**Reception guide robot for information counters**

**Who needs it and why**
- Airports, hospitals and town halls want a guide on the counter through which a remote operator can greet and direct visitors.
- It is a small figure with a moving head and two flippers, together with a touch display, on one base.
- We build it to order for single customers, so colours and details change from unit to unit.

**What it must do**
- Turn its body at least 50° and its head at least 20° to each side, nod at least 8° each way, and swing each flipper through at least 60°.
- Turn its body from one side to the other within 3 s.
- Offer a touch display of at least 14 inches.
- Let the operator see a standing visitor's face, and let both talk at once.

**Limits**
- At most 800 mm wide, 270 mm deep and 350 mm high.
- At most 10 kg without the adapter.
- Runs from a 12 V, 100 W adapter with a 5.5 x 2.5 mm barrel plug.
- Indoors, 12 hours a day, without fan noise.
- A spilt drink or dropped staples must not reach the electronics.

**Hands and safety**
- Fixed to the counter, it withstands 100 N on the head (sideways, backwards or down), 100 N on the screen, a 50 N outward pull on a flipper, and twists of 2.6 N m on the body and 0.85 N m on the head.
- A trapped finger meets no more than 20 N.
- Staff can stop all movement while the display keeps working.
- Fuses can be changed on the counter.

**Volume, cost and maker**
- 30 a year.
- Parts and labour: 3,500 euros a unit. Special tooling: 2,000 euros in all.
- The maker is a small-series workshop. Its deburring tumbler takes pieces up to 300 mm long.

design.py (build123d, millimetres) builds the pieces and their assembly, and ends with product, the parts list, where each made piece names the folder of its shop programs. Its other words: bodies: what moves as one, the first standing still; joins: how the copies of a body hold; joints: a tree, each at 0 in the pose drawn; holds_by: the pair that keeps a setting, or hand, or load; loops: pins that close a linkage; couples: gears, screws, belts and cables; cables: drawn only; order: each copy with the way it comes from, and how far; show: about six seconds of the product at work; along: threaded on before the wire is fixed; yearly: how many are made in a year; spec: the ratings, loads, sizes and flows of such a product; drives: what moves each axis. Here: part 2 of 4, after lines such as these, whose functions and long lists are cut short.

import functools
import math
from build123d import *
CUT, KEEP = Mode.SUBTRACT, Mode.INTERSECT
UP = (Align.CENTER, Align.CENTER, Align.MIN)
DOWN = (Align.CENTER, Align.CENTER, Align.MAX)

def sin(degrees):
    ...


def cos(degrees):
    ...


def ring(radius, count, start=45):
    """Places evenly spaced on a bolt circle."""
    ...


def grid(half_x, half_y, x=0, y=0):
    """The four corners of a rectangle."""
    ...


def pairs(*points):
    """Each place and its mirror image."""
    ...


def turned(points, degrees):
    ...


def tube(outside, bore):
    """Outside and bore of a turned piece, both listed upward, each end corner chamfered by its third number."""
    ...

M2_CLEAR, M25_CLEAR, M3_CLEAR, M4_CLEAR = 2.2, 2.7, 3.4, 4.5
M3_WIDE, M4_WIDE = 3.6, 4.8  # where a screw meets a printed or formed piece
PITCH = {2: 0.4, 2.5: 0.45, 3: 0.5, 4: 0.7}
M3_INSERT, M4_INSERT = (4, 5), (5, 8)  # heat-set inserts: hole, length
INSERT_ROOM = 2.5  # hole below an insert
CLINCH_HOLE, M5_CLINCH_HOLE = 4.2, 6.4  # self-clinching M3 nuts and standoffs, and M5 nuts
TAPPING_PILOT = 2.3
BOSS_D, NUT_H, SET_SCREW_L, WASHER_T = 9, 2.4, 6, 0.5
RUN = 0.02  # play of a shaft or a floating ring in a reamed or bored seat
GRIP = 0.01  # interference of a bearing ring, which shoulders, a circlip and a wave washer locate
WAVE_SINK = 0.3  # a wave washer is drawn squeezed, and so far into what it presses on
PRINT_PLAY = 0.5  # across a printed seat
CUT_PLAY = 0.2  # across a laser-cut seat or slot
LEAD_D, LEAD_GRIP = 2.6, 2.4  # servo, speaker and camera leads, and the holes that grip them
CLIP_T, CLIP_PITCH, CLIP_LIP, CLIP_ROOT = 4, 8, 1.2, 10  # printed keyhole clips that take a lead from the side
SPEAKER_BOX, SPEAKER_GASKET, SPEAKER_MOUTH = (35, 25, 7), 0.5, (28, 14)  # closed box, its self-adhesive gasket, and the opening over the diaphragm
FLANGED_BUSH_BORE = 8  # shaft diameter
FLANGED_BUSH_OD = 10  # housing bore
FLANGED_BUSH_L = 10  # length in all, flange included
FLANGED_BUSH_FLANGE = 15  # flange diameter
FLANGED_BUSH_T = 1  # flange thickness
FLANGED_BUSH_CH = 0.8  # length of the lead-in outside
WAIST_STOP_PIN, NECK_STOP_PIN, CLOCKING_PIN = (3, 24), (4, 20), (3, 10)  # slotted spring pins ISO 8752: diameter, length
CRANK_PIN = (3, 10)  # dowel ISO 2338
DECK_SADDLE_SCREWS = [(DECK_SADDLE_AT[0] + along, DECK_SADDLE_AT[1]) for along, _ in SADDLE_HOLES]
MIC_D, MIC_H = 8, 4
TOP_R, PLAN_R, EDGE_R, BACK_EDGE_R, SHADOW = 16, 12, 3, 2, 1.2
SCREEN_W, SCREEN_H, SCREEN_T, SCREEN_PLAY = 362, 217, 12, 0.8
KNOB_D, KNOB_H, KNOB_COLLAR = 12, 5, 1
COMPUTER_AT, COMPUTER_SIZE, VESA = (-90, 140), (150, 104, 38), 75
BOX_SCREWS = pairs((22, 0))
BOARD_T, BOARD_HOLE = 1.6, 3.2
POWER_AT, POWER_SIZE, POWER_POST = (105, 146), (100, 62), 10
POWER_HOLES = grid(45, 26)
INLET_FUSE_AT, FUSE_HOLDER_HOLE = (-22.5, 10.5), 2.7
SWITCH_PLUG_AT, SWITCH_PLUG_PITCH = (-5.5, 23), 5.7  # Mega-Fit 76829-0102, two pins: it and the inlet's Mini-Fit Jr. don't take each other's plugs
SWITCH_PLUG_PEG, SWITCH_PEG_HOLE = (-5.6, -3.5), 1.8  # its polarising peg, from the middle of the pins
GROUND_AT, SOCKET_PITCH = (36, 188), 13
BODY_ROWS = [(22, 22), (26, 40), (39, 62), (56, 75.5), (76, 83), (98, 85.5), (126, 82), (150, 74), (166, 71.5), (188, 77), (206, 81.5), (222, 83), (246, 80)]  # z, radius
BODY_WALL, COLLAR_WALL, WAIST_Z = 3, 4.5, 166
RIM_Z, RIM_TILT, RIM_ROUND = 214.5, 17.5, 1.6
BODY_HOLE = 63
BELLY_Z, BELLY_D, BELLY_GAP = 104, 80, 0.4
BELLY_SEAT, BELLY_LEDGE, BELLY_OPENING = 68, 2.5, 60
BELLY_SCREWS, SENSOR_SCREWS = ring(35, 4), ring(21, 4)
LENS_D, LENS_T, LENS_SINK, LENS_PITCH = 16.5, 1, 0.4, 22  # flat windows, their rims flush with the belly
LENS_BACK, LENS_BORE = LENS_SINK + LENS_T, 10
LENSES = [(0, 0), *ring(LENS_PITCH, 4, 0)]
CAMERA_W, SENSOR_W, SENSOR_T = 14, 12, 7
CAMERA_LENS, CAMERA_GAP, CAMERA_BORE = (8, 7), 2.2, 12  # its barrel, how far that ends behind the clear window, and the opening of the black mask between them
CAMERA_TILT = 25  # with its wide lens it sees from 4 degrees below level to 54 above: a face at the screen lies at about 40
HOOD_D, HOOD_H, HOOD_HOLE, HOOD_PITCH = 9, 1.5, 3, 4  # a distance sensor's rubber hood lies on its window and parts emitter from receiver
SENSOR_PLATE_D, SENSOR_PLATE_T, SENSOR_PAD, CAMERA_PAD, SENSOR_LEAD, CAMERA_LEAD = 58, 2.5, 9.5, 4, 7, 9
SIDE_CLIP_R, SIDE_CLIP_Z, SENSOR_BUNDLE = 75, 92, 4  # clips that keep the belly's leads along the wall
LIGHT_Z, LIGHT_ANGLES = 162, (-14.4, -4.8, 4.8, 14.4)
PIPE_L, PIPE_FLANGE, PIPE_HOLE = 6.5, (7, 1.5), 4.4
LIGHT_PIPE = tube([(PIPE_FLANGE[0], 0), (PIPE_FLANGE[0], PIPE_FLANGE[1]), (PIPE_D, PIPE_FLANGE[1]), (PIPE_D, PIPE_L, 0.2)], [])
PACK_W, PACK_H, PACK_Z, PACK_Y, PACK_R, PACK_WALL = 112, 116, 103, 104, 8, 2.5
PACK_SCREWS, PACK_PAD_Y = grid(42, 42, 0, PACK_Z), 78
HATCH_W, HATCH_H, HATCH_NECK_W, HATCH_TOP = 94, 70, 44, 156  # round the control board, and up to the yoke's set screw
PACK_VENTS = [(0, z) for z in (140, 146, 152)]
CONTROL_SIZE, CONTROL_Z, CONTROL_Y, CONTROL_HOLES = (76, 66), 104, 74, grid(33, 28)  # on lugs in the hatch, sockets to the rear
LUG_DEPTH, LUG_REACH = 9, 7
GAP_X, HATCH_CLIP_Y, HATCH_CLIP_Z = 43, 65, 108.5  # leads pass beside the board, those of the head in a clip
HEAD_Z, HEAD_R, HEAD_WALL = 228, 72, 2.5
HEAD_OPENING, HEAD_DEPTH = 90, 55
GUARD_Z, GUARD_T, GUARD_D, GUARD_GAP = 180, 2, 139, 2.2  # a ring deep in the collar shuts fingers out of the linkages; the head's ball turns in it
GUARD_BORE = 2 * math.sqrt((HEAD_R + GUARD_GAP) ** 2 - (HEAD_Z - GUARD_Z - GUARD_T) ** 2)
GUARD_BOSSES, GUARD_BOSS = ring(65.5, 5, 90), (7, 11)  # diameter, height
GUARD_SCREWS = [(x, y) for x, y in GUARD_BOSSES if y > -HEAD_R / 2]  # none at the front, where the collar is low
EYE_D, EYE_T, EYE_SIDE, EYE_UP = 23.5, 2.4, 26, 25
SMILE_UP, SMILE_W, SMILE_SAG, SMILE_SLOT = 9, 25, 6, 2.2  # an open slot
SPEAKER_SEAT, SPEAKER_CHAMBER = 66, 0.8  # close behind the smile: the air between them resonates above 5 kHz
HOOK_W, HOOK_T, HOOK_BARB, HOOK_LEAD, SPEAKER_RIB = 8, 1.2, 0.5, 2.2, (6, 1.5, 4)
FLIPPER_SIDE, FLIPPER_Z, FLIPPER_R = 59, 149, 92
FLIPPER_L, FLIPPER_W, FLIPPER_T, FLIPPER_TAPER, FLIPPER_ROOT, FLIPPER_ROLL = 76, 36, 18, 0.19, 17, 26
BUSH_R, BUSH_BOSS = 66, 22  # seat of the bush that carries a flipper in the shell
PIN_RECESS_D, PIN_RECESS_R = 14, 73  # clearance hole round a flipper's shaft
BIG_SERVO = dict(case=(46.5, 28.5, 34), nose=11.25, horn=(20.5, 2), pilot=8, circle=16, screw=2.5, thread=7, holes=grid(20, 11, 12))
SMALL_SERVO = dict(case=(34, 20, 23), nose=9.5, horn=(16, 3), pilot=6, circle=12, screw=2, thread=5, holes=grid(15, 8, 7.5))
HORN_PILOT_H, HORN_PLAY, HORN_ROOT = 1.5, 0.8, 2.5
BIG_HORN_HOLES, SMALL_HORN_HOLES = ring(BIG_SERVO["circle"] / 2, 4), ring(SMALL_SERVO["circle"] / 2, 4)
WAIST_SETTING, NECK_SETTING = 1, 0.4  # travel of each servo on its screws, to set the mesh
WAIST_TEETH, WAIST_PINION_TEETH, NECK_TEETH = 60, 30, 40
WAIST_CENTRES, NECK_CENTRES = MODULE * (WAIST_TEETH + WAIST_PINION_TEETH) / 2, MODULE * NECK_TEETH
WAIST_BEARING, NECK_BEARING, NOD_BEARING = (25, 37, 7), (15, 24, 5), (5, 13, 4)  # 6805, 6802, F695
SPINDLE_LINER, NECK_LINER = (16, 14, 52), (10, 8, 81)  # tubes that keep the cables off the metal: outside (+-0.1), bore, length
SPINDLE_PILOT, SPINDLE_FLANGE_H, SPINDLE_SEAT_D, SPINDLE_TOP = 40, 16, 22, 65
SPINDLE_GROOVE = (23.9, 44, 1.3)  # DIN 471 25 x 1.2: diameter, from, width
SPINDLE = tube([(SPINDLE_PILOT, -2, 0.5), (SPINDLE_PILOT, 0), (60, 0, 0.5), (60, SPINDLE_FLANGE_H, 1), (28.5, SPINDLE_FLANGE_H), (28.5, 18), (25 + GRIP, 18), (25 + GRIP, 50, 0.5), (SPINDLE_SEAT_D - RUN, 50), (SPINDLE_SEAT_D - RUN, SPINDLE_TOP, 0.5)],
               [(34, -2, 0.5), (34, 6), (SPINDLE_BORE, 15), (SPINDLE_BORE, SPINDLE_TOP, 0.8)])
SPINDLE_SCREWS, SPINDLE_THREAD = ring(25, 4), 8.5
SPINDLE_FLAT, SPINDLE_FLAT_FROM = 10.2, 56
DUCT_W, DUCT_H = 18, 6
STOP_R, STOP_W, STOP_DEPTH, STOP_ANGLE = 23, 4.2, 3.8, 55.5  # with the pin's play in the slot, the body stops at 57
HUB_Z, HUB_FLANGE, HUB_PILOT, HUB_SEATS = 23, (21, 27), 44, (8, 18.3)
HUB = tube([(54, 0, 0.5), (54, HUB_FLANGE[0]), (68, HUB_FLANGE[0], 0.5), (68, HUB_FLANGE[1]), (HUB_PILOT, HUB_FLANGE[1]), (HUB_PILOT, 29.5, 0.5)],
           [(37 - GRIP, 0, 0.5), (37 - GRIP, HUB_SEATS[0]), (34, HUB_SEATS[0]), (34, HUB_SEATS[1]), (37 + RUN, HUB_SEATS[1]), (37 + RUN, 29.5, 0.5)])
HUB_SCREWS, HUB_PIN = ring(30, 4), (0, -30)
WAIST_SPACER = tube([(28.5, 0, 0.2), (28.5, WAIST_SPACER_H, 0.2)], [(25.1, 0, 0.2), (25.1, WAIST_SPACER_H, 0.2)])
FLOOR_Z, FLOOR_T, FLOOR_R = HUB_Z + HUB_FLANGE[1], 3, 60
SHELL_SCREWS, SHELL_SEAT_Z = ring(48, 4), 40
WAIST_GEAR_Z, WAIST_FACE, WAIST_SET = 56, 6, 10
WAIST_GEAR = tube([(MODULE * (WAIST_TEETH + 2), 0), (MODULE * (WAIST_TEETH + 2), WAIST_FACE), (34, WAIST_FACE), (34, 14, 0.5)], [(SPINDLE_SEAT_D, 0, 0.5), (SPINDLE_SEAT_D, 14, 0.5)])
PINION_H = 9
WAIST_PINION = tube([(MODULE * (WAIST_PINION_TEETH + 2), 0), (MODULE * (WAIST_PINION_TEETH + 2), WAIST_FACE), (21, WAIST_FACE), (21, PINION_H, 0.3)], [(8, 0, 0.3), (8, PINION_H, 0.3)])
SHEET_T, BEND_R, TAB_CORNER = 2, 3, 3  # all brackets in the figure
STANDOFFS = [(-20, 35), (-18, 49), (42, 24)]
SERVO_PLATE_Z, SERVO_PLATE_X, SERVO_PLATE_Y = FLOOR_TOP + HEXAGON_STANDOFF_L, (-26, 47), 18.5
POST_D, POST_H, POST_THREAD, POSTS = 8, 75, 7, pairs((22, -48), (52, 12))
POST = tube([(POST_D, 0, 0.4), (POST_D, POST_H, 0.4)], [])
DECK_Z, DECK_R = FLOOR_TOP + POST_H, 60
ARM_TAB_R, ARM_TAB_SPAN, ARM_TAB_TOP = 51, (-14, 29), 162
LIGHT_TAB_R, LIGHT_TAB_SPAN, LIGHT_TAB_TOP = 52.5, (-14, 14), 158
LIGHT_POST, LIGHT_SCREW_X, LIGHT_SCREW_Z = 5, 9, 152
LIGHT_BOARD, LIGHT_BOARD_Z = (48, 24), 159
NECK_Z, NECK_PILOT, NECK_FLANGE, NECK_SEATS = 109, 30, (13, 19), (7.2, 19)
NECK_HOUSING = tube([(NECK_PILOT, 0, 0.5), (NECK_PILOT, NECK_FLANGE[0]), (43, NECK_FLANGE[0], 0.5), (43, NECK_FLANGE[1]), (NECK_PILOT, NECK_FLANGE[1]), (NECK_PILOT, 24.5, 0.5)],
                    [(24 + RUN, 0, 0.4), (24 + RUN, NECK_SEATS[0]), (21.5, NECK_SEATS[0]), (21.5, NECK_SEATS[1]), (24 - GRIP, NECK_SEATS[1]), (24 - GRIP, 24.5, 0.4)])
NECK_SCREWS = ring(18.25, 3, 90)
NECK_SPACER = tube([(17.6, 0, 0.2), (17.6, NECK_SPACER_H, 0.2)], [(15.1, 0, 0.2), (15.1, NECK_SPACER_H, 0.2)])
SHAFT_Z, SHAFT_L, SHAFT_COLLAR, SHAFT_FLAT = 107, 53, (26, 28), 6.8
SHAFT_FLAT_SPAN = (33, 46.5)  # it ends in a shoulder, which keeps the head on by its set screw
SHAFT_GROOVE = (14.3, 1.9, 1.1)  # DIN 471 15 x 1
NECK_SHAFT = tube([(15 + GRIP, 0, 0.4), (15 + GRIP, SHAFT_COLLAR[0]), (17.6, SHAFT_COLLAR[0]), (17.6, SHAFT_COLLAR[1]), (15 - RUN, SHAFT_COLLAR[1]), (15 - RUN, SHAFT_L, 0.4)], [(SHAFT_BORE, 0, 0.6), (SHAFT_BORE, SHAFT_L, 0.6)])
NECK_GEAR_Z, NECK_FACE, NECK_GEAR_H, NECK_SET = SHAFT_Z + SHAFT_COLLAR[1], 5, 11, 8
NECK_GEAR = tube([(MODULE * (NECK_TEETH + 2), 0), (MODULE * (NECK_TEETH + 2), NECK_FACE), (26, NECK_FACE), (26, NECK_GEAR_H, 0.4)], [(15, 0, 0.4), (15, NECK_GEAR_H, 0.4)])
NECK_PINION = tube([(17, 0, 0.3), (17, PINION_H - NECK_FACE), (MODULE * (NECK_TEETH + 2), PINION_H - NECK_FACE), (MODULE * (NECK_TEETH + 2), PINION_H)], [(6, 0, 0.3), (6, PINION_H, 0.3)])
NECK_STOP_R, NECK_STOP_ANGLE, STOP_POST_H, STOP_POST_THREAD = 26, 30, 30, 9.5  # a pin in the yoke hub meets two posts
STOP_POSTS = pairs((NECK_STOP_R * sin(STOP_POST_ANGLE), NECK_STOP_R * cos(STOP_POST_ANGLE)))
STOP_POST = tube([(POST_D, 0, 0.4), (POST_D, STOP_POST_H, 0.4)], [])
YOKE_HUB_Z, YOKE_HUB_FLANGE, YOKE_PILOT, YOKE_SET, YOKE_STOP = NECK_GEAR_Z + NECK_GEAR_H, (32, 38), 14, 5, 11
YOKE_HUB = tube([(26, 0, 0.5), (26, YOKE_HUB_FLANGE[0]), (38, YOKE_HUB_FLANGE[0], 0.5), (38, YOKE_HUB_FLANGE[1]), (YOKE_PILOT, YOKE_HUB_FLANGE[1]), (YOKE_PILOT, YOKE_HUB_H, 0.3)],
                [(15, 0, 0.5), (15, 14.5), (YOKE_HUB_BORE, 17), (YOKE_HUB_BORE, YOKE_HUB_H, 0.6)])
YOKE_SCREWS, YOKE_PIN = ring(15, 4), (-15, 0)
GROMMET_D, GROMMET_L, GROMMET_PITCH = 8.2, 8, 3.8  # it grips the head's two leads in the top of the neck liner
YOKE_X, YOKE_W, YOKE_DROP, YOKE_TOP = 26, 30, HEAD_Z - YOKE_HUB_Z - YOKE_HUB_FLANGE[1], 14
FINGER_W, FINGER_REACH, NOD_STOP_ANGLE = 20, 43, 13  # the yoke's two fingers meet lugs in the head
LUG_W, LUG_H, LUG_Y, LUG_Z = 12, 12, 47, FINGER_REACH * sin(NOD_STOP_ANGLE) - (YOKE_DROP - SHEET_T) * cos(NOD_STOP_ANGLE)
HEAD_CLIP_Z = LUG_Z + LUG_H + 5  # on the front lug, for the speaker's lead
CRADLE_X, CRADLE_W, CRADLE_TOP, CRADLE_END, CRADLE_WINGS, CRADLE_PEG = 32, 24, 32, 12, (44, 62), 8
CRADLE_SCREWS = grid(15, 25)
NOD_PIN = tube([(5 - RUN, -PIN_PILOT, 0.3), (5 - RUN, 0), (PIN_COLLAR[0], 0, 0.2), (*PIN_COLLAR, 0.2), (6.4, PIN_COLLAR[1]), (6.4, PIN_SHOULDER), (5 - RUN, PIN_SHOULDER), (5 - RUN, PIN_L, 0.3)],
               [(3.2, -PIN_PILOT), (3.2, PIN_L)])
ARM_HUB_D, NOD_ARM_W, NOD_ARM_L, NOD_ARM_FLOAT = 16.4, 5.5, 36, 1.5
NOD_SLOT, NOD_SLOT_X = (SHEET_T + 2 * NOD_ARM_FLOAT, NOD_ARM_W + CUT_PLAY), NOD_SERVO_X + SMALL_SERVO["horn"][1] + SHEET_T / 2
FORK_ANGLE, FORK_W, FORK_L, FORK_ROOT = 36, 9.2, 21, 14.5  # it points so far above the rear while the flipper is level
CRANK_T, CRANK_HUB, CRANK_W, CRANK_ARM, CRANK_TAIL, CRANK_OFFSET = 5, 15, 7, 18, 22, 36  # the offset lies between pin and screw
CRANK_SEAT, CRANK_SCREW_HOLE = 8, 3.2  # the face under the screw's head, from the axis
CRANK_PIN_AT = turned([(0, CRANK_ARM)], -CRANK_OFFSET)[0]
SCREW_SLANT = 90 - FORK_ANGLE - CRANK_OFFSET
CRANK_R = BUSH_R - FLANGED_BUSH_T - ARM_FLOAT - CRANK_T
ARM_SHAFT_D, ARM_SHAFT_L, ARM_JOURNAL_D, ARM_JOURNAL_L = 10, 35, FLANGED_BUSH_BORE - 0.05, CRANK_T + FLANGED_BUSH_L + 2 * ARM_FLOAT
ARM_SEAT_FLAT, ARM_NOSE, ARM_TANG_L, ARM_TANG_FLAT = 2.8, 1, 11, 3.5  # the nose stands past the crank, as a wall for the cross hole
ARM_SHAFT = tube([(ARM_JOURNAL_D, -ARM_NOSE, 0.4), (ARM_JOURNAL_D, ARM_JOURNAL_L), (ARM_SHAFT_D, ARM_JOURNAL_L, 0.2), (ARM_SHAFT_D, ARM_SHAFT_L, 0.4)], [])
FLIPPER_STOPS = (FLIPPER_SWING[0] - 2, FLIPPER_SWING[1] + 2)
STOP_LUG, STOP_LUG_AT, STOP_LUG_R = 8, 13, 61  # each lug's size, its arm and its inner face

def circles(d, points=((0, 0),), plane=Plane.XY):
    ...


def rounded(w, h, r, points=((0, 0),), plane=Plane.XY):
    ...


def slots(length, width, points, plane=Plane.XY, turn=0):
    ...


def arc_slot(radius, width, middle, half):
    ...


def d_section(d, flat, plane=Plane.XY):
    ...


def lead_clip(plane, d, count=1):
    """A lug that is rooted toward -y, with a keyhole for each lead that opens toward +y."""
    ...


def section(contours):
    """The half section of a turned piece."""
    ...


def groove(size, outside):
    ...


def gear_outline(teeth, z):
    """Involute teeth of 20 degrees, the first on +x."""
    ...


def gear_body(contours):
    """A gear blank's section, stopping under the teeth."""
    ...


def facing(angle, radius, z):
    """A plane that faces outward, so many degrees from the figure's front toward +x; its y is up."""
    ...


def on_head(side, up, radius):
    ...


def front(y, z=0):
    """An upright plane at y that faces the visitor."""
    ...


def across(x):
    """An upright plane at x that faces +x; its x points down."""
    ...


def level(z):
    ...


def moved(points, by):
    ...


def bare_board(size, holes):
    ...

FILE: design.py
def make_power_board():
    with BuildPart() as board:
        add(bare_board(POWER_SIZE, POWER_HOLES))
        extrude(circles(FUSE_HOLDER_HOLE, [INLET_FUSE_AT]), amount=BOARD_T, mode=CUT)
        extrude(circles(SWITCH_PEG_HOLE, moved([SWITCH_PLUG_PEG], SWITCH_PLUG_AT)), amount=BOARD_T, mode=CUT)
    return board.part


def make_control_board():
    return bare_board(CONTROL_SIZE, CONTROL_HOLES)


def make_light_board():
    return bare_board(LIGHT_BOARD, pairs((LIGHT_SCREW_X, LIGHT_SCREW_Z - LIGHT_BOARD_Z)))


# ======== The figure's shells
@functools.cache
def body_curve():
    return Edge.make_spline([(r, z) for z, r in BODY_ROWS])


def body_at(z):
    """The body's radius at a height, and how many degrees its face looks upward there."""
    low, high = 0, 1
    for _ in range(24):
        middle = (low + high) / 2
        low, high = (middle, high) if (body_curve() @ middle).Y < z else (low, middle)
    way = body_curve() % low
    return (body_curve() @ low).X, -math.degrees(math.atan2(way.X, way.Y))


@functools.cache
def body_form(inset=0, collar=None):
    """The body as a solid, set in by a wall that grows to collar above the waist."""
    points = []
    for k in range(31):
        at, way = body_curve() @ (k / 30), body_curve() % (k / 30)
        wall = inset + ((collar or inset) - inset) * min(max((at.Y - WAIST_Z + 10) / 35, 0), 1)
        points.append((at.X - wall * way.Y, at.Y + wall * way.X))
    with BuildPart() as form:
        with BuildSketch(Plane.YZ):
            with BuildLine():
                curve = Spline(*points) if inset else Spline(*[(r, z) for z, r in BODY_ROWS])
                Polyline(curve @ 1, (0, (curve @ 1).Y), (0, (curve @ 0).Y), curve @ 0)
            make_face()
        revolve(axis=Axis.Z)
    return form.part


def wall_plane(angle, x, z):
    """The body's face at a height, x beside the line that leaves its axis so many degrees from the front."""
    radius, tilt = body_at(z)
    side = angle + math.degrees(math.asin(x / radius))
    return Plane(origin=facing(side, radius, z).origin, x_dir=(cos(side), sin(side), 0), z_dir=on_head(side, tilt, 1).z_dir)


def lens_plane(x, up):
    """The belly's face at a window."""
    return wall_plane(0, x, BELLY_Z + up)


def sensor_plane(x, up):
    """The back of a distance sensor, which stands square behind its window: the four look out fanwise."""
    return lens_plane(x, up).offset(-LENS_BACK - HOOD_H - SENSOR_T)


def camera_plane():
    """The back of the camera, which looks up through the middle window."""
    axis = on_head(0, CAMERA_TILT, 1).z_dir
    lens = lens_plane(*LENSES[0]).offset(-LENS_BACK - CAMERA_GAP).origin
    return Plane(origin=lens - axis * (SENSOR_T + CAMERA_LENS[1]), x_dir=(1, 0, 0), z_dir=axis)


def pipe_plane(angle):
    """The inner end of a light pipe."""
    return facing(angle, body_at(LIGHT_Z)[0] - PIPE_L, LIGHT_Z)


def bush_planes():
    return [facing(side * FLIPPER_SIDE, BUSH_R, FLIPPER_Z) for side in (1, -1)]


def stop_lug(side, droop, beyond):
    """A lug that a crank's tail meets at one end of its flipper's swing; it is rooted in the middle of the wall."""
    turn = side * (droop + FORK_ANGLE - 90)
    x, up = turned([(-side * beyond * (CRANK_W + STOP_LUG) / 2, -STOP_LUG_AT)], turn)[0]
    with BuildPart() as lug:
        with BuildSketch(facing(side * FLIPPER_SIDE, STOP_LUG_R, FLIPPER_Z)):
            with Locations((x, up)):
                RectangleRounded(STOP_LUG, STOP_LUG, 1, rotation=turn)
        extrude(amount=FLIPPER_R - STOP_LUG_R)
        split(bisect_by=wall_plane(side * FLIPPER_SIDE, x, FLIPPER_Z + up).offset(-BODY_WALL / 2), keep=Keep.BOTTOM)
    return lug.part


def inward(x, y, z):
    """An upright plane across the leads that run rearward; its y points toward the figure's middle."""
    return Plane(origin=(x, y, z), x_dir=(0, 0, math.copysign(1, -x)), z_dir=(0, 1, 0))


def make_body_shell():
    seat, board = front(-BELLY_SEAT, BELLY_Z), front(CONTROL_Y, CONTROL_Z)
    rim = Plane(origin=(0, 0, RIM_Z), x_dir=(1, 0, 0), z_dir=(0, -sin(RIM_TILT), cos(RIM_TILT)))
    with BuildPart() as inside:  # bosses and pads
        extrude(circles(BOSS_D + 2, SHELL_SCREWS, level(FLOOR_Z)), amount=-FLOOR_Z / 2)
        extrude(circles(BELLY_D + 6, plane=seat.offset(-BELLY_LEDGE)), amount=30)
        for x, y in GUARD_BOSSES:
            extrude(slots(2 * GUARD_BOSS[0], GUARD_BOSS[0], [(math.hypot(x, y) + GUARD_BOSS[0] / 2, 0)], level(GUARD_Z)).rotate(Axis.Z, math.degrees(math.atan2(y, x))), amount=-GUARD_BOSS[1])
        for angle in LIGHT_ANGLES:
            extrude(circles(BOSS_D, plane=pipe_plane(angle).offset(PIPE_FLANGE[1])), amount=PIPE_L)
        for plane in bush_planes():
            extrude(circles(BUSH_BOSS, plane=plane), amount=FLIPPER_R - BUSH_R)
        for side, d in ((1, SENSOR_BUNDLE), (-1, LEAD_GRIP)):
            extrude(lead_clip(inward(side * SIDE_CLIP_R, -CLIP_T / 2, SIDE_CLIP_Z), d), amount=CLIP_T)
        add(body_form(BODY_WALL / 2), mode=KEEP)
    with BuildPart() as pads:  # for the back cover
        extrude(circles(BOSS_D + 1, PACK_SCREWS, front(PACK_PAD_Y)), amount=30)
        add(body_form(BODY_WALL / 2), mode=CUT)
    with BuildPart() as shell:
        add(body_form())
        add(body_form(BODY_WALL, COLLAR_WALL), mode=CUT)
        extrude(circles(400, plane=rim), amount=100, mode=CUT)
        fillet(shell.faces().filter_by(rim)[0].edges(), RIM_ROUND)
        add([inside.part, pads.part])
        for side in (1, -1):  # the flippers' stops
            for droop, beyond in zip(FLIPPER_STOPS, (1, -1)):
                add(stop_lug(side, droop, beyond))
        extrude(circles(BODY_HOLE), amount=SHELL_SEAT_Z, mode=CUT)
        extrude(circles(7, SHELL_SCREWS), amount=SHELL_SEAT_Z, mode=CUT)
        extrude(circles(M3_WIDE, SHELL_SCREWS), amount=FLOOR_Z, mode=CUT)
        extrude(circles(TAPPING_PILOT, GUARD_SCREWS, level(GUARD_Z)), amount=2 - GUARD_BOSS[1], mode=CUT)
        extrude(circles(BELLY_D + 2 * BELLY_GAP, plane=seat), amount=30, mode=CUT)
        extrude(circles(BELLY_OPENING, plane=seat), amount=-BELLY_LEDGE, mode=CUT)
        extrude(circles(M3_WIDE, BELLY_SCREWS, seat), amount=-BELLY_LEDGE, mode=CUT)
        for angle in LIGHT_ANGLES:
            extrude(circles(PIPE_HOLE, plane=pipe_plane(angle)), amount=PIPE_L + 2, mode=CUT)
        for plane in bush_planes():
            extrude(circles(FLANGED_BUSH_OD + PRINT_PLAY, plane=plane), amount=FLIPPER_R - BUSH_R, mode=CUT)
            extrude(circles(PIN_RECESS_D, plane=plane.offset(PIN_RECESS_R - BUSH_R)), amount=FLIPPER_R - BUSH_R, mode=CUT)
        # The hatch, with the control board's lugs and the clip for the head's leads
        extrude(rounded(HATCH_W, HATCH_H, 5, plane=front(PACK_Y, CONTROL_Z)), amount=50, mode=CUT)
        extrude(rounded(HATCH_NECK_W, HATCH_TOP - CONTROL_Z, 5, plane=front(PACK_Y, (HATCH_TOP + CONTROL_Z) / 2)), amount=50, mode=CUT)
        extrude(slots(BOSS_D + LUG_REACH, BOSS_D, [(x, z + math.copysign(LUG_REACH / 2, z)) for x, z in CONTROL_HOLES], board, 90), amount=LUG_DEPTH)
        extrude(circles(M3_INSERT[0], CONTROL_HOLES, board), amount=M3_INSERT[1] + INSERT_ROOM, mode=CUT)
        extrude(lead_clip(inward(GAP_X, HATCH_CLIP_Y, HATCH_CLIP_Z), LEAD_GRIP, 2), amount=CLIP_T)
        extrude(circles(M3_INSERT[0], PACK_SCREWS, front(PACK_PAD_Y)), amount=M3_INSERT[1] + INSERT_ROOM, mode=CUT)
    return shell.part


def make_collar_guard():
    with BuildPart() as guard:
        extrude(circles(GUARD_D), amount=GUARD_T)
        extrude(circles(GUARD_BORE), amount=GUARD_T, mode=CUT)
        extrude(circles(M3_CLEAR, GUARD_SCREWS), amount=GUARD_T, mode=CUT)
    return guard.part


def make_belly_panel():
    seat, pocket = front(-BELLY_SEAT, BELLY_Z), CAMERA_W + PRINT_PLAY
    with BuildPart() as hollow:  # leaves a rim, bosses and the sensors' seats
        extrude(circles(BELLY_D - 4, plane=seat), amount=30)
        add(body_form(BODY_WALL), mode=KEEP)
        extrude(circles(8, BELLY_SCREWS + SENSOR_SCREWS, seat), amount=30, mode=CUT)
        extrude(rounded(2 * LENS_PITCH + 20, 20, 4, plane=seat), amount=30, mode=CUT)
        extrude(rounded(20, 2 * LENS_PITCH + 20, 4, plane=seat), amount=30, mode=CUT)
    with BuildPart() as panel:
        extrude(circles(BELLY_D, plane=seat), amount=30)
        add(body_form(), mode=KEEP)
        add(hollow.part, mode=CUT)
        extrude(rounded(pocket, pocket, 0, plane=camera_plane().offset(SENSOR_T)), amount=-3 * SENSOR_T, mode=CUT)
        extrude(rounded(pocket, pocket / 2, 0, [(0, -LENS_PITCH / 2 - 1)], seat), amount=5, mode=CUT)  # blunts the wall between it and the lower sensor
        for at in LENSES[1:]:
            extrude(rounded(SENSOR_W + PRINT_PLAY, SENSOR_W + PRINT_PLAY, 0, plane=sensor_plane(*at).offset(SENSOR_T)), amount=-3 * SENSOR_T, mode=CUT)
            extrude(circles(LENS_BORE, plane=sensor_plane(*at)), amount=2 * SENSOR_T, mode=CUT)
        extrude(circles(CAMERA_BORE, plane=camera_plane()), amount=30, mode=CUT)
        extrude(circles(LENS_D + PRINT_PLAY, plane=lens_plane(*LENSES[0]).offset(-LENS_BACK - LENS_T)), amount=5, mode=CUT)
        for at in LENSES[1:]:
            extrude(circles(LENS_D + PRINT_PLAY, plane=lens_plane(*at).offset(-LENS_BACK)), amount=5, mode=CUT)
        extrude(circles(TAPPING_PILOT, BELLY_SCREWS + SENSOR_SCREWS, seat), amount=8, mode=CUT)
    return panel.part


def dome(d, thickness, radius):
    """The half section of a disc whose face is part of a ball."""
    with BuildSketch(Plane.XZ) as sketch:
        with BuildLine():
            arc = RadiusArc((0, thickness), (d / 2, thickness - radius + math.sqrt(radius**2 - d**2 / 4)), radius)
            Polyline(arc @ 1, (d / 2, 0), (0, 0), arc @ 0)
        make_face()
    return sketch.sketch


def make_sensor_window():
    with BuildPart() as window:
        extrude(circles(LENS_D), amount=LENS_T)
    return window.part


def make_camera_window():
    with BuildPart() as window:
        extrude(circles(LENS_D), amount=LENS_T)
    return window.part


def make_camera_mask():
    """It lies behind the clear window, which so looks as black as the other four."""
    with BuildPart() as mask:
        extrude(circles(LENS_D), amount=LENS_T)
        extrude(circles(CAMERA_BORE), amount=LENS_T, mode=CUT)
    return mask.part


def make_eye():
    with BuildPart() as eye:
        revolve(dome(EYE_D, EYE_T, HEAD_R), Axis.Z)
    return eye.part


def make_light_pipe():
    with BuildPart() as pipe:
        revolve(section(LIGHT_PIPE), Axis.Z)
    return pipe.part


def make_sensor_plate():
    """It holds the camera and each distance sensor in its pocket by a slanted pad."""
    seat = front(-BELLY_SEAT, BELLY_Z)
    camera, *pads = [tuple(seat.to_local_coords(back.origin))[:2] for back in (camera_plane(), *[sensor_plane(*at) for at in LENSES[1:]])]
    with BuildPart() as plate:
        extrude(circles(SENSOR_PAD, pads, seat), amount=2 * SENSOR_T)
        for at in LENSES[1:]:
            extrude(circles(1.5 * SENSOR_W, plane=sensor_plane(*at)), amount=2 * SENSOR_T, mode=CUT)
        extrude(circles(SENSOR_PLATE_D, plane=seat), amount=-SENSOR_PLATE_T)
        extrude(rounded(CAMERA_W - 1, CAMERA_W - 2, 1, [camera], seat), amount=CAMERA_PAD)
        extrude(rounded(CAMERA_W + 5, CAMERA_W, 2, [(0, 0)], seat), amount=-2 * SENSOR_PLATE_T)
        extrude(rounded(CAMERA_W + 2 * PRINT_PLAY, CAMERA_W + 2 * PRINT_PLAY, 0, plane=camera_plane()), amount=2 * SENSOR_T, mode=CUT)
        for d, points in ((SENSOR_LEAD, pads), (CAMERA_LEAD, [camera]), (M3_CLEAR, SENSOR_SCREWS)):
            extrude(circles(d, points, seat), amount=2 * SENSOR_T, both=True, mode=CUT)
    return plate.part


def make_back_cover():
    rear, floor = front(PACK_Y, PACK_Z), front(PACK_Y - PACK_WALL)
    with BuildPart() as cover:
        extrude(rounded(PACK_W, PACK_H, PACK_R, plane=rear), amount=PACK_Y - 20)
        fillet(cover.faces().sort_by(Axis.Y)[-1].edges(), EDGE_R)
        extrude(rounded(PACK_W - 2 * PACK_WALL, PACK_H - 2 * PACK_WALL, PACK_R - PACK_WALL, plane=rear.offset(PACK_WALL)), amount=PACK_Y, mode=CUT)
        add(body_form(-0.4), mode=CUT)
        # Screw wells and vents
        extrude(circles(BOSS_D + 1, PACK_SCREWS, floor), amount=PACK_Y - PACK_WALL - PACK_PAD_Y)
        extrude(circles(6.6, PACK_SCREWS, front(PACK_Y)), amount=PACK_Y - PACK_PAD_Y - 3, mode=CUT)
        extrude(circles(M3_WIDE, PACK_SCREWS, front(PACK_PAD_Y)), amount=-3, mode=CUT)
        extrude(slots(40, 2.5, PACK_VENTS, front(PACK_Y)), amount=PACK_WALL, mode=CUT)
    return cover.part


def speaker_hooks(mouth):
    """The section of the two hooks that snap over the speaker's back."""
    end, back = SPEAKER_BOX[0] / 2, -SPEAKER_GASKET - SPEAKER_BOX[2]
    inner, outer = end + PRINT_PLAY / 2, end + PRINT_PLAY / 2 + HOOK_T
    with BuildSketch(Plane(origin=mouth.origin, x_dir=mouth.x_dir, z_dir=-mouth.y_dir)) as sketch:
        Polygon((inner, 1), (inner, back), (end - HOOK_BARB, back), (end - HOOK_BARB, back - 0.4), (inner, back - HOOK_LEAD), (outer, back - HOOK_LEAD), (outer, 1), align=None)
        mirror(about=Plane.YZ)
    return sketch.sketch


def make_head_shell():
    mouth = on_head(0, SMILE_UP, SPEAKER_SEAT)
    long, wide, _ = SPEAKER_BOX
    with BuildPart() as inside:  # bosses, the eyes' pads, the speaker's seat and the lugs that stop the nod
        extrude(circles(BOSS_D, CRADLE_SCREWS, level(CRADLE_TOP)), amount=HEAD_R)
        extrude(circles(CRADLE_PEG + 4, plane=level(CRADLE_TOP)), amount=HEAD_R)
        extrude(circles(CRADLE_PEG - PRINT_PLAY, plane=level(CRADLE_TOP)), amount=-3)
        chamfer(inside.edges().group_by(Axis.Z)[0], 0.6)
        for side in (-1, 1):
            extrude(circles(EYE_D + 4, plane=on_head(side * EYE_SIDE, EYE_UP, HEAD_R - EYE_T - 2)), amount=5)
        extrude(rounded(long + 5, wide + 5, 3, plane=mouth), amount=HEAD_R - SPEAKER_SEAT)
        extrude(rounded(*SPEAKER_RIB[:2], 0, grid(long / 4, (wide + PRINT_PLAY + SPEAKER_RIB[1]) / 2), mouth), amount=-SPEAKER_RIB[2])
        extrude(speaker_hooks(mouth), amount=HOOK_W / 2, both=True)
        extrude(lead_clip(front(-LUG_Y, HEAD_CLIP_Z), LEAD_GRIP), amount=CLIP_T)
        extrude(rounded(LUG_W, HEAD_R, 0, [(0, side * (LUG_Y + HEAD_R / 2)) for side in (-1, 1)], level(LUG_Z)), amount=LUG_H)
        Sphere(HEAD_R - HEAD_WALL / 2, rotation=(0, 0, 90), mode=KEEP)
    with BuildPart() as shell:
        Sphere(HEAD_R, rotation=(0, 0, 90))
        Sphere(HEAD_R - HEAD_WALL, rotation=(0, 0, 90), mode=CUT)
        extrude(circles(2 * HEAD_R, plane=level(-HEAD_DEPTH)), amount=-HEAD_R, mode=CUT)
        Cylinder(HEAD_OPENING / 2, HEAD_R, align=DOWN, rotation=(0, 0, 90), mode=CUT)
        add(inside.part)
        for side in (-1, 1):
            extrude(circles(EYE_D + PRINT_PLAY, plane=on_head(side * EYE_SIDE, EYE_UP, HEAD_R - EYE_T)), amount=5, mode=CUT)
        with BuildSketch(mouth):  # the smile lets the speaker's sound out
            with BuildLine(mode=Mode.PRIVATE) as smile:
                ThreePointArc((-SMILE_W / 2, SMILE_SAG / 2), (0, -SMILE_SAG / 2), (SMILE_W / 2, SMILE_SAG / 2))
            SlotArc(smile.edge(), SMILE_SLOT)
        extrude(amount=HEAD_R - SPEAKER_SEAT + 1, mode=CUT)
        extrude(rounded(*SPEAKER_MOUTH, 3, plane=mouth), amount=SPEAKER_CHAMBER, mode=CUT)
        extrude(circles(M3_INSERT[0], CRADLE_SCREWS, level(CRADLE_TOP)), amount=M3_INSERT[1] + INSERT_ROOM, mode=CUT)
    return shell.part


def make_left_flipper():
    """A flattened egg that points to -y from its shaft, which lies on x."""
    floor = Plane.YZ.offset(CRANK_R + ARM_SHAFT_L - FLIPPER_R)
    socket = ARM_SHAFT_D + PRINT_PLAY
    with BuildPart() as flipper:
        for angle in range(2, 180, 8):
            full = sin(angle) * (1 + FLIPPER_TAPER * cos(angle)) / 2
            with BuildSketch(front(FLIPPER_ROOT - FLIPPER_L / 2 * (1 - cos(angle))).rotated((0, -FLIPPER_ROLL, 0))):
                Ellipse(FLIPPER_T * full, FLIPPER_W * full)
        loft()
        extrude(d_section(socket, ARM_TANG_FLAT + PRINT_PLAY / 2, floor).rotate(Axis.X, -SCREW_SLANT), amount=-ARM_TANG_L, mode=CUT)
        extrude(circles(socket, plane=floor.offset(PRINT_PLAY - ARM_TANG_L)), amount=-FLIPPER_T, mode=CUT)
    return flipper.part


def make_right_flipper():
    with BuildPart() as flipper:
        add(make_left_flipper())
        mirror(about=Plane.YZ, mode=Mode.REPLACE)
    return flipper.part


# ======== Body turn
def make_foot_spindle():
    with BuildPart() as spindle:
        revolve(section(SPINDLE), Axis.Z)
        revolve(groove(SPINDLE_GROOVE, WAIST_BEARING[0]), Axis.Z, mode=CUT)
        extrude(rounded(40, DUCT_W, 0, [(-20, 0)], level(DUCT_H)), amount=-DUCT_H - 2, mode=CUT)
        extrude(circles(WAIST_STOP_PIN[0], [(0, -STOP_R)]), amount=SPINDLE_FLANGE_H, mode=CUT)
        extrude(rounded(20, 4, 0, [(0, -SPINDLE_FLAT - 2)], level(SPINDLE_FLAT_FROM)), amount=SPINDLE_TOP - SPINDLE_FLAT_FROM, mode=CUT)
        extrude(circles(4, SPINDLE_SCREWS), amount=SPINDLE_THREAD, mode=CUT)
        extrude(circles(4 - PITCH[4], SPINDLE_SCREWS), amount=SPINDLE_THREAD + 2 * PITCH[4], mode=CUT)
    return spindle.part


def make_waist_hub():
    with BuildPart() as hub:
        revolve(section(HUB), Axis.Z)
        for d, points in ((3, HUB_SCREWS), (CLOCKING_PIN[0], [HUB_PIN])):
            extrude(circles(d, points, level(HUB_FLANGE[0])), amount=HUB_FLANGE[1] - HUB_FLANGE[0], mode=CUT)
        extrude(arc_slot(STOP_R, STOP_W, -90, STOP_ANGLE), amount=STOP_DEPTH, mode=CUT)
    return hub.part


def make_waist_spacer():
    with BuildPart() as spacer:
        revolve(section(WAIST_SPACER), Axis.Z)
    return spacer.part


def make_waist_gear():
    with BuildPart() as gear:
        extrude(gear_outline(WAIST_TEETH, 0), amount=WAIST_FACE, dir=(0, 0, 1))
        extrude(circles(SPINDLE_SEAT_D + 2), amount=WAIST_FACE, mode=CUT)
        revolve(gear_body(WAIST_GEAR), Axis.Z)
        extrude(circles(4, plane=front(0, WAIST_SET)), amount=20, mode=CUT)
    return gear.part

def make_waist_pinion():
    with BuildPart() as pinion:
        extrude(gear_outline(WAIST_PINION_TEETH, 0), amount=WAIST_FACE, dir=(0, 0, 1))
        extrude(circles(BIG_SERVO["pilot"] + 2), amount=WAIST_FACE, mode=CUT)
        revolve(gear_body(WAIST_PINION), Axis.Z)
        extrude(circles(M2_CLEAR, BIG_HORN_HOLES), amount=PINION_H, mode=CUT)
    return pinion.part


def make_floor_plate():
    with BuildPart() as plate:
        extrude(circles(2 * FLOOR_R), amount=FLOOR_T)
        extrude(circles(HUB_PILOT + 0.2), amount=FLOOR_T, mode=CUT)
        extrude(circles(M3_CLEAR, [*HUB_SCREWS, HUB_PIN, *POSTS, *STANDOFFS]), amount=FLOOR_T, mode=CUT)
        extrude(circles(CLINCH_HOLE, SHELL_SCREWS), amount=FLOOR_T, mode=CUT)
    return plate.part


def make_servo_plate():
    with BuildPart() as plate:
        with BuildSketch() as outline:
            with Locations((SERVO_PLATE_X[0], SERVO_PLATE_Y)):
                Rectangle(SERVO_PLATE_X[1] - SERVO_PLATE_X[0], FLOOR_R, align=(Align.MIN, Align.MIN))
            Circle(FLOOR_R + 1, mode=KEEP)
            fillet(outline.vertices(), 3)
        extrude(amount=SHEET_T)
        extrude(circles(BIG_SERVO["horn"][0] + HORN_PLAY, [(0, WAIST_CENTRES)]), amount=SHEET_T, mode=CUT)
        extrude(circles(M25_CLEAR, moved(BIG_SERVO["holes"], (0, WAIST_CENTRES))), amount=SHEET_T, mode=CUT)
        extrude(slots(M3_CLEAR + WAIST_SETTING, M3_CLEAR, STANDOFFS, turn=90), amount=SHEET_T, mode=CUT)
    return plate.part


def make_frame_post():
    with BuildPart() as post:
        revolve(section(POST), Axis.Z)
        for end, way in ((0, 1), (POST_H, -1)):
            extrude(circles(3, plane=level(end)), amount=way * POST_THREAD, mode=CUT)
            extrude(circles(3 - PITCH[3], plane=level(end)), amount=way * (POST_THREAD + 2), mode=CUT)
    return post.part


# ======== Head turn
def deck_tabs():
    """Each tab of the neck deck: angle from the front, inner face, sides, top, and its holes as (diameter, across, z)."""
    tabs = [(0, LIGHT_TAB_R, LIGHT_TAB_SPAN, LIGHT_TAB_TOP, [(CLINCH_HOLE, x, z) for x, z in pairs((LIGHT_SCREW_X, LIGHT_SCREW_Z))])]
    for side in (-1, 1):
        holes = [(SMALL_SERVO["horn"][0] + HORN_PLAY, 0, FLIPPER_Z)] + [(M2_CLEAR, side * x, FLIPPER_Z + y) for x, y in SMALL_SERVO["holes"]]
        tabs.append((side * FLIPPER_SIDE, ARM_TAB_R, sorted(side * x for x in ARM_TAB_SPAN), ARM_TAB_TOP, holes))
    return tabs


def deck_floor():
    """The flat part of the neck deck, up to the start of its bends."""
    with BuildSketch() as sketch:
        Circle(DECK_R)
        for angle, radius, (left, right), _, _ in deck_tabs():
            root = Rot(0, 0, angle) * Pos(0, BEND_R - radius)
            with Locations(root * Pos(left - SHEET_T, 0)):
                Rectangle(right - left + 2 * SHEET_T, 30, align=(Align.MIN, Align.MAX), mode=CUT)
            add(root * slots(2 * SHEET_T, SHEET_T, [(left - SHEET_T / 2, 0), (right + SHEET_T / 2, 0)], turn=90), mode=CUT)  # bend reliefs
        Circle(NECK_PILOT / 2 + 0.1, mode=CUT)
        add(circles(M3_CLEAR, NECK_SCREWS + POSTS + DECK_SADDLE_SCREWS), mode=CUT)
        add(circles(SMALL_SERVO["horn"][0] + HORN_PLAY, [(0, -NECK_CENTRES)]), mode=CUT)
        add(circles(SMALL_SERVO["screw"] + NECK_SETTING, moved(SMALL_SERVO["holes"], (0, -NECK_CENTRES))), mode=CUT)
        add(circles(M4_CLEAR, STOP_POSTS), mode=CUT)
    return sketch.sketch


def upstand(plane, inner, floor, top):
    """The section of a flange bent up from a sheet whose underside lies at floor."""
    with BuildSketch(plane) as sketch:
        with BuildLine():
            centre = (inner - BEND_R, floor + SHEET_T + BEND_R)
            small, large = CenterArc(centre, BEND_R, -90, 90), CenterArc(centre, BEND_R + SHEET_T, -90, 90)
            Polyline(small @ 1, (inner, top), (inner + SHEET_T, top), large @ 1)
            Line(small @ 0, large @ 0)
        make_face()
    return sketch.sketch


def make_neck_deck():
    with BuildPart() as deck:
        extrude(deck_floor(), amount=SHEET_T)
        for angle, radius, (left, right), top, holes in deck_tabs():
            face = facing(angle, radius, -DECK_Z)
            side = Plane(origin=face.x_dir * right, x_dir=face.z_dir, z_dir=-face.x_dir)
            extrude(upstand(side, radius, 0, top - DECK_Z), amount=right - left, dir=side.z_dir)
            fillet([e for e in deck.edges().filter_by(Axis((0, 0, 0), face.z_dir)) if abs(e.center().Z - top + DECK_Z) < 0.01], TAB_CORNER)
            for d, x, z in holes:
                extrude(circles(d, [(x, z)], face), amount=SHEET_T, mode=CUT)
    return deck.part


def make_neck_housing():
    with BuildPart() as housing:
        revolve(section(NECK_HOUSING), Axis.Z)
        extrude(circles(3, NECK_SCREWS, level(NECK_FLANGE[0])), amount=NECK_FLANGE[1] - NECK_FLANGE[0], mode=CUT)
    return housing.part


def make_neck_spacer():
    with BuildPart() as spacer:
        revolve(section(NECK_SPACER), Axis.Z)
    return spacer.part


def make_neck_shaft():
    with BuildPart() as shaft:
        revolve(section(NECK_SHAFT), Axis.Z)
        revolve(groove(SHAFT_GROOVE, NECK_BEARING[0]), Axis.Z, mode=CUT)
        extrude(rounded(20, 4, 0, [(0, SHAFT_FLAT + 2)], level(SHAFT_FLAT_SPAN[0])), amount=SHAFT_FLAT_SPAN[1] - SHAFT_FLAT_SPAN[0], mode=CUT)
    return shaft.part


def make_neck_gear():
    with BuildPart() as gear:
        extrude(gear_outline(NECK_TEETH, 0), amount=NECK_FACE, dir=(0, 0, 1))
        extrude(circles(NECK_BEARING[0] + 2), amount=NECK_FACE, mode=CUT)
        revolve(gear_body(NECK_GEAR), Axis.Z)
        extrude(circles(3, plane=front(0, NECK_SET)), amount=-20, mode=CUT)
    return gear.part


def make_neck_pinion():
    with BuildPart() as pinion:
        extrude(gear_outline(NECK_TEETH, PINION_H - NECK_FACE), amount=NECK_FACE, dir=(0, 0, 1))
        extrude(circles(SMALL_SERVO["pilot"] + 2), amount=PINION_H, mode=CUT)
        revolve(gear_body(NECK_PINION), Axis.Z)
        extrude(circles(M2_CLEAR, SMALL_HORN_HOLES), amount=PINION_H, mode=CUT)
    return pinion.part


def make_stop_post():
    with BuildPart() as post:
        revolve(section(STOP_POST), Axis.Z)
        extrude(circles(4), amount=STOP_POST_THREAD, mode=CUT)
        extrude(circles(4 - PITCH[4]), amount=STOP_POST_THREAD + 2, mode=CUT)
    return post.part


# ======== Head nod: yoke and cradle have their origin at the head's centre
def make_yoke_hub():
    with BuildPart() as hub:
        revolve(section(YOKE_HUB), Axis.Z)
        for d, points in ((3, YOKE_SCREWS), (CLOCKING_PIN[0], [YOKE_PIN])):
            extrude(circles(d, points, level(YOKE_HUB_FLANGE[0])), amount=YOKE_HUB_FLANGE[1] - YOKE_HUB_FLANGE[0], mode=CUT)
        for d, z in ((4, YOKE_SET), (NECK_STOP_PIN[0], YOKE_STOP)):
            extrude(circles(d, plane=front(0, z)), amount=-20, mode=CUT)
    return hub.part


def make_yoke():
    inner = YOKE_X - SHEET_T
    with BuildPart() as yoke:
        extrude(upstand(Plane.XZ, inner, -YOKE_DROP, YOKE_TOP), amount=YOKE_W / 2, both=True)
        fillet(yoke.edges().filter_by(Axis.X).group_by(Axis.Z)[-1], TAB_CORNER)
        mirror(about=Plane.YZ)
        extrude(rounded(2 * (inner - BEND_R), YOKE_W, 0, plane=level(-YOKE_DROP)), amount=SHEET_T)
        extrude(rounded(FINGER_W, 2 * FINGER_REACH, TAB_CORNER, plane=level(-YOKE_DROP)), amount=SHEET_T)
        extrude(circles(YOKE_PILOT + 0.2, plane=level(-YOKE_DROP)), amount=SHEET_T, mode=CUT)
        extrude(circles(M3_CLEAR, [*YOKE_SCREWS, YOKE_PIN], level(-YOKE_DROP)), amount=SHEET_T, mode=CUT)
        extrude(circles(M2_CLEAR, SMALL_SERVO["holes"], across(inner)), amount=SHEET_T, mode=CUT)
        extrude(circles(NOD_BEARING[0], plane=across(0)), amount=YOKE_X, both=True, mode=CUT)
    return yoke.part


def make_head_cradle():
    inner, plate = CRADLE_X - SHEET_T, level(CRADLE_TOP)
    with BuildPart() as cradle:
        extrude(upstand(Plane(origin=(0, 0, 0), x_dir=(1, 0, 0), z_dir=(0, 1, 0)), inner, -CRADLE_TOP, CRADLE_END), amount=CRADLE_W / 2, both=True)
        fillet(cradle.edges().filter_by(Axis.X).group_by(Axis.Z)[0], TAB_CORNER)
        mirror(about=Plane.YZ)
        extrude(rounded(2 * (inner - BEND_R), CRADLE_W, 0, plane=plate), amount=-SHEET_T)
        extrude(rounded(*CRADLE_WINGS, 6, plane=plate), amount=-SHEET_T)
        extrude(circles(CRADLE_PEG, plane=plate), amount=-SHEET_T, mode=CUT)
        extrude(circles(M3_WIDE, CRADLE_SCREWS, plate), amount=-SHEET_T, mode=CUT)
        extrude(rounded(*NOD_SLOT, 0.5, [(NOD_SLOT_X, 0)], plate), amount=-SHEET_T, mode=CUT)
        extrude(circles(NOD_BEARING[1] + RUN, plane=across(0)), amount=CRADLE_X, both=True, mode=CUT)
    return cradle.part


def horn_hub():
    """The part of a lever that lies on a small servo's horn."""
    with BuildSketch() as sketch:
        Circle(ARM_HUB_D / 2)
        Circle((SMALL_SERVO["pilot"] + CUT_PLAY) / 2, mode=CUT)
        add(circles(M2_CLEAR, SMALL_HORN_HOLES), mode=CUT)
    return sketch.sketch


def make_nod_arm():
    with BuildPart() as arm:
        extrude(slots(NOD_ARM_L, NOD_ARM_W, [(-NOD_ARM_L / 2, 0)]), amount=SHEET_T)
        extrude(circles(ARM_HUB_D - 1), amount=SHEET_T, mode=CUT)
        extrude(horn_hub(), amount=SHEET_T)
    return arm.part


def make_nod_pin():
    with BuildPart() as pin:
        revolve(section(NOD_PIN), Axis.Z)
    return pin.part


# ======== Flipper drive
def make_flipper_fork():
    gap = CRANK_PIN[0] + CUT_PLAY
    with BuildPart() as fork:
        extrude(rounded(FORK_W, FORK_L, 0, [(0, FORK_L / 2)]), amount=SHEET_T)
        extrude(slots(FORK_L, gap, [(0, FORK_ROOT + FORK_L / 2)], turn=90), amount=SHEET_T, mode=CUT)
        fillet(fork.edges().filter_by(Axis.Z).group_by(Axis.Y)[-1], 1.2)
        extrude(circles(ARM_HUB_D - 1), amount=SHEET_T, mode=CUT)
        extrude(horn_hub(), amount=SHEET_T)
    return fork.part


def crank_outline():
    """The arm leaves the hub beside the screw, which lies on y; the tail stands opposite the pin."""
    with BuildSketch() as sketch:
        Circle(CRANK_HUB / 2)
        RectangleRounded(CRANK_W + 2, CRANK_SEAT, 1, align=(Align.CENTER, Align.MIN))
        with BuildLine(mode=Mode.PRIVATE) as bars:
            Line(((CRANK_HUB - CRANK_W) / 2 - 0.5, 0), CRANK_PIN_AT)
            Line((0, 0), *turned([(0, CRANK_W / 2 - CRANK_TAIL)], -CRANK_OFFSET))
        for bar in bars.edges():
            SlotArc(bar, CRANK_W)
        add(d_section(ARM_JOURNAL_D + 2 * CUT_PLAY, ARM_SEAT_FLAT), mode=CUT)
    return sketch.sketch


def make_flipper_crank():
    with BuildPart() as crank:
        extrude(crank_outline(), amount=CRANK_T)
        extrude(circles(CRANK_PIN[0] - GRIP, [CRANK_PIN_AT]), amount=CRANK_T, mode=CUT)
        extrude(circles(CRANK_SCREW_HOLE, plane=front(0, CRANK_T / 2)), amount=-CRANK_SEAT, mode=CUT)
    return crank.part


def make_flipper_shaft():
    with BuildPart() as shaft:
        revolve(section(ARM_SHAFT), Axis.Z)
        extrude(rounded(10, 2, 0, [(0, ARM_SEAT_FLAT + 1)], level(-ARM_NOSE)), amount=ARM_NOSE + CRANK_T, mode=CUT)
        extrude(circles(3, plane=front(0, CRANK_T / 2)), amount=ARM_SHAFT_D, both=True, mode=CUT)
        extrude(rounded(10, 2, 0, [(0, ARM_TANG_FLAT + 1)], level(ARM_SHAFT_L)), amount=-ARM_TANG_L, mode=CUT)
    return shaft.part


# ======== Bought parts
def socket_screw(d, length, head, high, key, button=False):
    with BuildPart() as screw:
        Cylinder(d / 2, length, align=DOWN)
        chamfer(screw.edges().group_by(Axis.Z)[0], 0.12 * d)
        Cylinder(head / 2, high, align=UP)
        fillet(screw.edges().group_by(Axis.Z)[-1], high * (0.8 if button else 0.1))
        with BuildSketch(level(high)):
            RegularPolygon(key / 2, 6, major_radius=False)
        extrude(amount=-0.55 * high, mode=CUT)
    return screw.part


def make_cap_screw(d, length):
    return socket_screw(d, length, {2: 3.8, 2.5: 4.5, 3: 5.5}[d], d, {2: 1.5, 2.5: 2, 3: 2.5}[d])


def make_button_screw(d, length):
    return socket_screw(d, length, 1.9 * d, 0.55 * d, {3: 2, 4: 2.5}[d], button=True)


def make_set_screw(d, length):
    with BuildPart() as screw:
        Cylinder(d / 2, length, align=DOWN)
        chamfer(screw.edges().group_by(Axis.Z)[0], 0.12 * d)
        with BuildSketch():
            RegularPolygon(d / 4, 6, major_radius=False)
        extrude(amount=-2, mode=CUT)
    return screw.part


def make_tapping_screw():
    with BuildPart() as screw:
        revolve(section(([(0.6, -9.5), (2.9, -7.2), (2.9, 0), (5.5, 0), (5.5, 1.4), (3.6, 2.4)], [])), Axis.Z)
        for size in ((3, 0.7), (0.7, 3)):
            extrude(rounded(*size, 0, plane=level(2.4)), amount=-1.4, mode=CUT)
    return screw.part


def make_thumb_screw():
    with BuildPart() as screw:
        extrude(circles(KNOB_D, plane=level(KNOB_COLLAR)), amount=KNOB_H - KNOB_COLLAR)
        chamfer(screw.edges().group_by(Axis.Z)[-1], 0.8)
        with PolarLocations(KNOB_D / 2, 34):
            Box(0.6, 0.6, KNOB_H, rotation=(0, 0, 45), align=UP, mode=CUT)
        Cylinder(KNOB_D / 3, KNOB_COLLAR, align=UP)
        Cylinder(1.5, 8, align=DOWN)
    return screw.part


def make_sleeve(d, bore, low, high):
    with BuildPart() as sleeve:
        revolve(section(([(d, low), (d, high)], [(bore, low), (bore, high)])), Axis.Z)
    return sleeve.part


def make_liner(d, bore, length):
    return make_sleeve(d, bore, -length, 0)


def make_lock_nut():
    with BuildPart() as nut:
        with BuildSketch():
            RegularPolygon(5.5 / 2, 6, major_radius=False)
            Circle(1.5, mode=CUT)
        extrude(amount=NUT_H)
        revolve(section(([(5.2, NUT_H), (5.2, 3.6), (4.4, 4)], [(3, NUT_H), (3, 4)])), Axis.Z)
    return nut.part


def make_clinch_nut(d, shank, body, high):
    with BuildPart() as nut:
        revolve(section(([(shank, -0.9), (shank, 0), (body, 0), (body, high)], [(d, -0.9), (d, high)])), Axis.Z)
    return nut.part


def race_split(size):
    return size[0] + 0.32 * (size[1] - size[0])


def make_inner_ring(size):
    return make_sleeve(race_split(size), size[0], 0, size[2])


def make_outer_ring(size, flange=None):
    bore, d, wide = size
    land, split = d - 0.3 * (d - bore), race_split(size) + 0.04 * (d - bore)
    outside = [(flange[0], 0), flange, (d, flange[1]), (d, wide)] if flange else [(d, 0), (d, wide)]
    with BuildPart() as outer:
        revolve(section((outside, [(land, 0), (land, 0.3), (split, 0.3), (split, wide - 0.3), (land, wide - 0.3), (land, wide)])), Axis.Z)
    return outer.part


def make_wave_washer(d, bore, sheet, gap):
    wave = (gap + WAVE_SINK - sheet) / 2
    rims = [Edge.make_spline([(r * cos(a), r * sin(a), wave + wave * cos(3 * a)) for a in range(0, 360, 10)], periodic=True) for r in (bore / 2, d / 2)]
    with BuildPart() as washer:
        extrude(Face.make_surface_from_curves(*rims), amount=sheet, dir=(0, 0, 1))
    return washer.part


def make_circlip(groove_d, thick, lug, back, gap):
    inner = groove_d / 2
    with BuildPart() as clip:
        with BuildSketch():
            with Locations((0, 0.2 * back)):
                Circle(inner + 0.8 * back)
            with Locations((0, -0.6 * inner)):
                Rectangle(3 * gap, inner + lug, align=(Align.CENTER, Align.MAX))
            Circle(inner + lug, mode=KEEP)
            Circle(inner, mode=CUT)
            Rectangle(gap, inner + 2 * lug, align=(Align.CENTER, Align.MAX), mode=CUT)
            with Locations(*pairs((gap, -math.sqrt((inner + 0.55 * lug) ** 2 - gap**2)))):
                Circle(0.22 * lug, mode=CUT)
        extrude(amount=thick)
    return clip.part


def make_servo_case(servo):
    long, wide, deep = servo["case"]
    with BuildPart() as case:
        extrude(rounded(long, wide, 2, [(long / 2 - servo["nose"], 0)]), amount=-deep)
        chamfer(case.faces().sort_by(Axis.Z)[0].edges(), 0.8)
        extrude(circles(servo["horn"][0] + 0.06), amount=-HORN_ROOT - 0.03, mode=CUT)
        extrude(circles(servo["screw"], servo["holes"]), amount=-servo["thread"], mode=CUT)
        extrude(rounded(10, 4, 0, [(long / 2 - 3, side * (wide / 2 - 5)) for side in (-1, 1)], level(-deep)), amount=5, mode=CUT)  # two bus sockets
    return case.part


def make_servo_horn(servo):
    d, high = servo["horn"]
    with BuildPart() as horn:
        revolve(section(tube([(d, -HORN_ROOT), (d, high), (servo["pilot"] - 0.05, high), (servo["pilot"] - 0.05, high + HORN_PILOT_H, 0.3)], [])), Axis.Z)
        extrude(circles(2, ring(servo["circle"] / 2, 4), level(high)), amount=-4, mode=CUT)
    return horn.part


def make_screen():
    with BuildPart() as screen:
        extrude(rounded(SCREEN_W, SCREEN_H, 2), amount=SCREEN_T)
        extrude(rounded(60, 16, 1, [(0, -60)]), amount=6, mode=CUT)  # bay of its sockets
    return screen.part


def make_computer():
    long, wide, high = COMPUTER_SIZE
    with BuildPart() as computer:
        extrude(rounded(long, wide, 4), amount=high)
        extrude(rounded(4, wide, 0, [(8 * k, 0) for k in range(-8, 9)], level(high)), amount=-8, mode=CUT)
        extrude(rounded(12, SOCKET_PITCH - 2, 0, [(long / 2, SOCKET_PITCH * k) for k in range(-3, 4)], level(10)), amount=8, mode=CUT)
        extrude(circles(4, grid(VESA / 2, VESA / 2)), amount=9, mode=CUT)
    return computer.part


def make_box_unit(size):
    with BuildPart() as unit:
        extrude(rounded(*size[:2], 4), amount=size[2])
        fillet(unit.faces().sort_by(Axis.Z)[-1].edges(), 1.5)
        extrude(rounded(10, 10, 0, [(-size[0] / 2, 0)], level(5)), amount=4, mode=CUT)
        extrude(circles(3, BOX_SCREWS), amount=7, mode=CUT)
    return unit.part


def make_camera():
    with BuildPart() as camera:
        extrude(rounded(CAMERA_W, CAMERA_W, 0.5), amount=SENSOR_T)
        extrude(circles(CAMERA_LENS[0], plane=level(SENSOR_T)), amount=CAMERA_LENS[1])
    return camera.part


def make_distance_sensor():
    with BuildPart() as sensor:
        extrude(rounded(SENSOR_W, SENSOR_W, 0.5), amount=SENSOR_T)
        extrude(circles(HOOD_D, plane=level(SENSOR_T)), amount=HOOD_H)
        extrude(circles(HOOD_HOLE, pairs((HOOD_PITCH / 2, 0)), level(SENSOR_T + HOOD_H)), amount=-0.5, mode=CUT)
    return sensor.part


def make_microphone():
    with BuildPart() as microphone:
        Cylinder(MIC_D / 2, MIC_H, align=DOWN)
        Cylinder(2, 0.6, align=DOWN, mode=CUT)
    return microphone.part


def make_speaker():
    long, wide, deep = SPEAKER_BOX
    with BuildPart() as speaker:
        extrude(rounded(long, wide, 3, plane=level(-SPEAKER_GASKET)), amount=-deep)
        extrude(rounded(long - 1, wide - 1, 2.5), amount=-SPEAKER_GASKET)
        extrude(rounded(*SPEAKER_MOUTH, 3), amount=-SPEAKER_GASKET - 0.4, mode=CUT)
    return speaker.part


def make_neck_grommet():
    holes = [(0, side * GROMMET_PITCH / 2) for side in (-1, 1)]
    with BuildPart() as grommet:
        revolve(section(tube([(GROMMET_D, -GROMMET_L, 0.5), (GROMMET_D, 0), (NECK_LINER[0], 0), (NECK_LINER[0], 1.5, 0.4)], [])), Axis.Z)
        extrude(circles(LEAD_GRIP, holes), amount=GROMMET_L, both=True, mode=CUT)
        extrude(rounded(0.2, GROMMET_PITCH, 0, [(x, 2 * y) for x, y in holes]), amount=GROMMET_L, both=True, mode=CUT)  # slits that let the leads in
    return grommet.part


def make_flanged_bush_bush():
    with BuildPart() as bush:
        with Locations((0, 0, FLANGED_BUSH_T - FLANGED_BUSH_L)):
            Cylinder(FLANGED_BUSH_OD / 2, FLANGED_BUSH_L, align=(Align.CENTER, Align.CENTER, Align.MIN))
        chamfer(bush.edges().filter_by(GeomType.CIRCLE).sort_by(Axis.Z)[0], FLANGED_BUSH_CH, FLANGED_BUSH_CH * math.tan(math.radians(30)), reference=bush.faces().filter_by(GeomType.CYLINDER)[0])
        Cylinder(FLANGED_BUSH_FLANGE / 2, FLANGED_BUSH_T, align=(Align.CENTER, Align.CENTER, Align.MIN))
        Cylinder(FLANGED_BUSH_BORE / 2, 3 * FLANGED_BUSH_L, mode=Mode.SUBTRACT)
        rims = bush.edges().filter_by(GeomType.CIRCLE)
        chamfer(rims.group_by(Axis.Z)[-1].sort_by(SortBy.RADIUS)[0], 0.3 * FLANGED_BUSH_T)
        fillet(rims.group_by(Axis.Z)[-1].sort_by(SortBy.RADIUS)[-1], 0.2 * FLANGED_BUSH_T)
    return bush.part


def make_spring_pin(d, length):
    wall = d / 5
    with BuildPart() as pin:
        Cylinder(d / 2, length, align=DOWN)
        chamfer(pin.edges().filter_by(GeomType.CIRCLE), wall / 2)
        Cylinder(d / 2 - wall, length, align=DOWN, mode=CUT)
        extrude(rounded(0.12 * d, d, 0, [(0, -d / 2)]), amount=-length, mode=CUT)
    return pin.part


def make_dowel(d, length):
    with BuildPart() as dowel:
        Cylinder(d / 2, length, align=UP)
        chamfer(dowel.edges().filter_by(GeomType.CIRCLE), 0.1 * d)
    return dowel.part
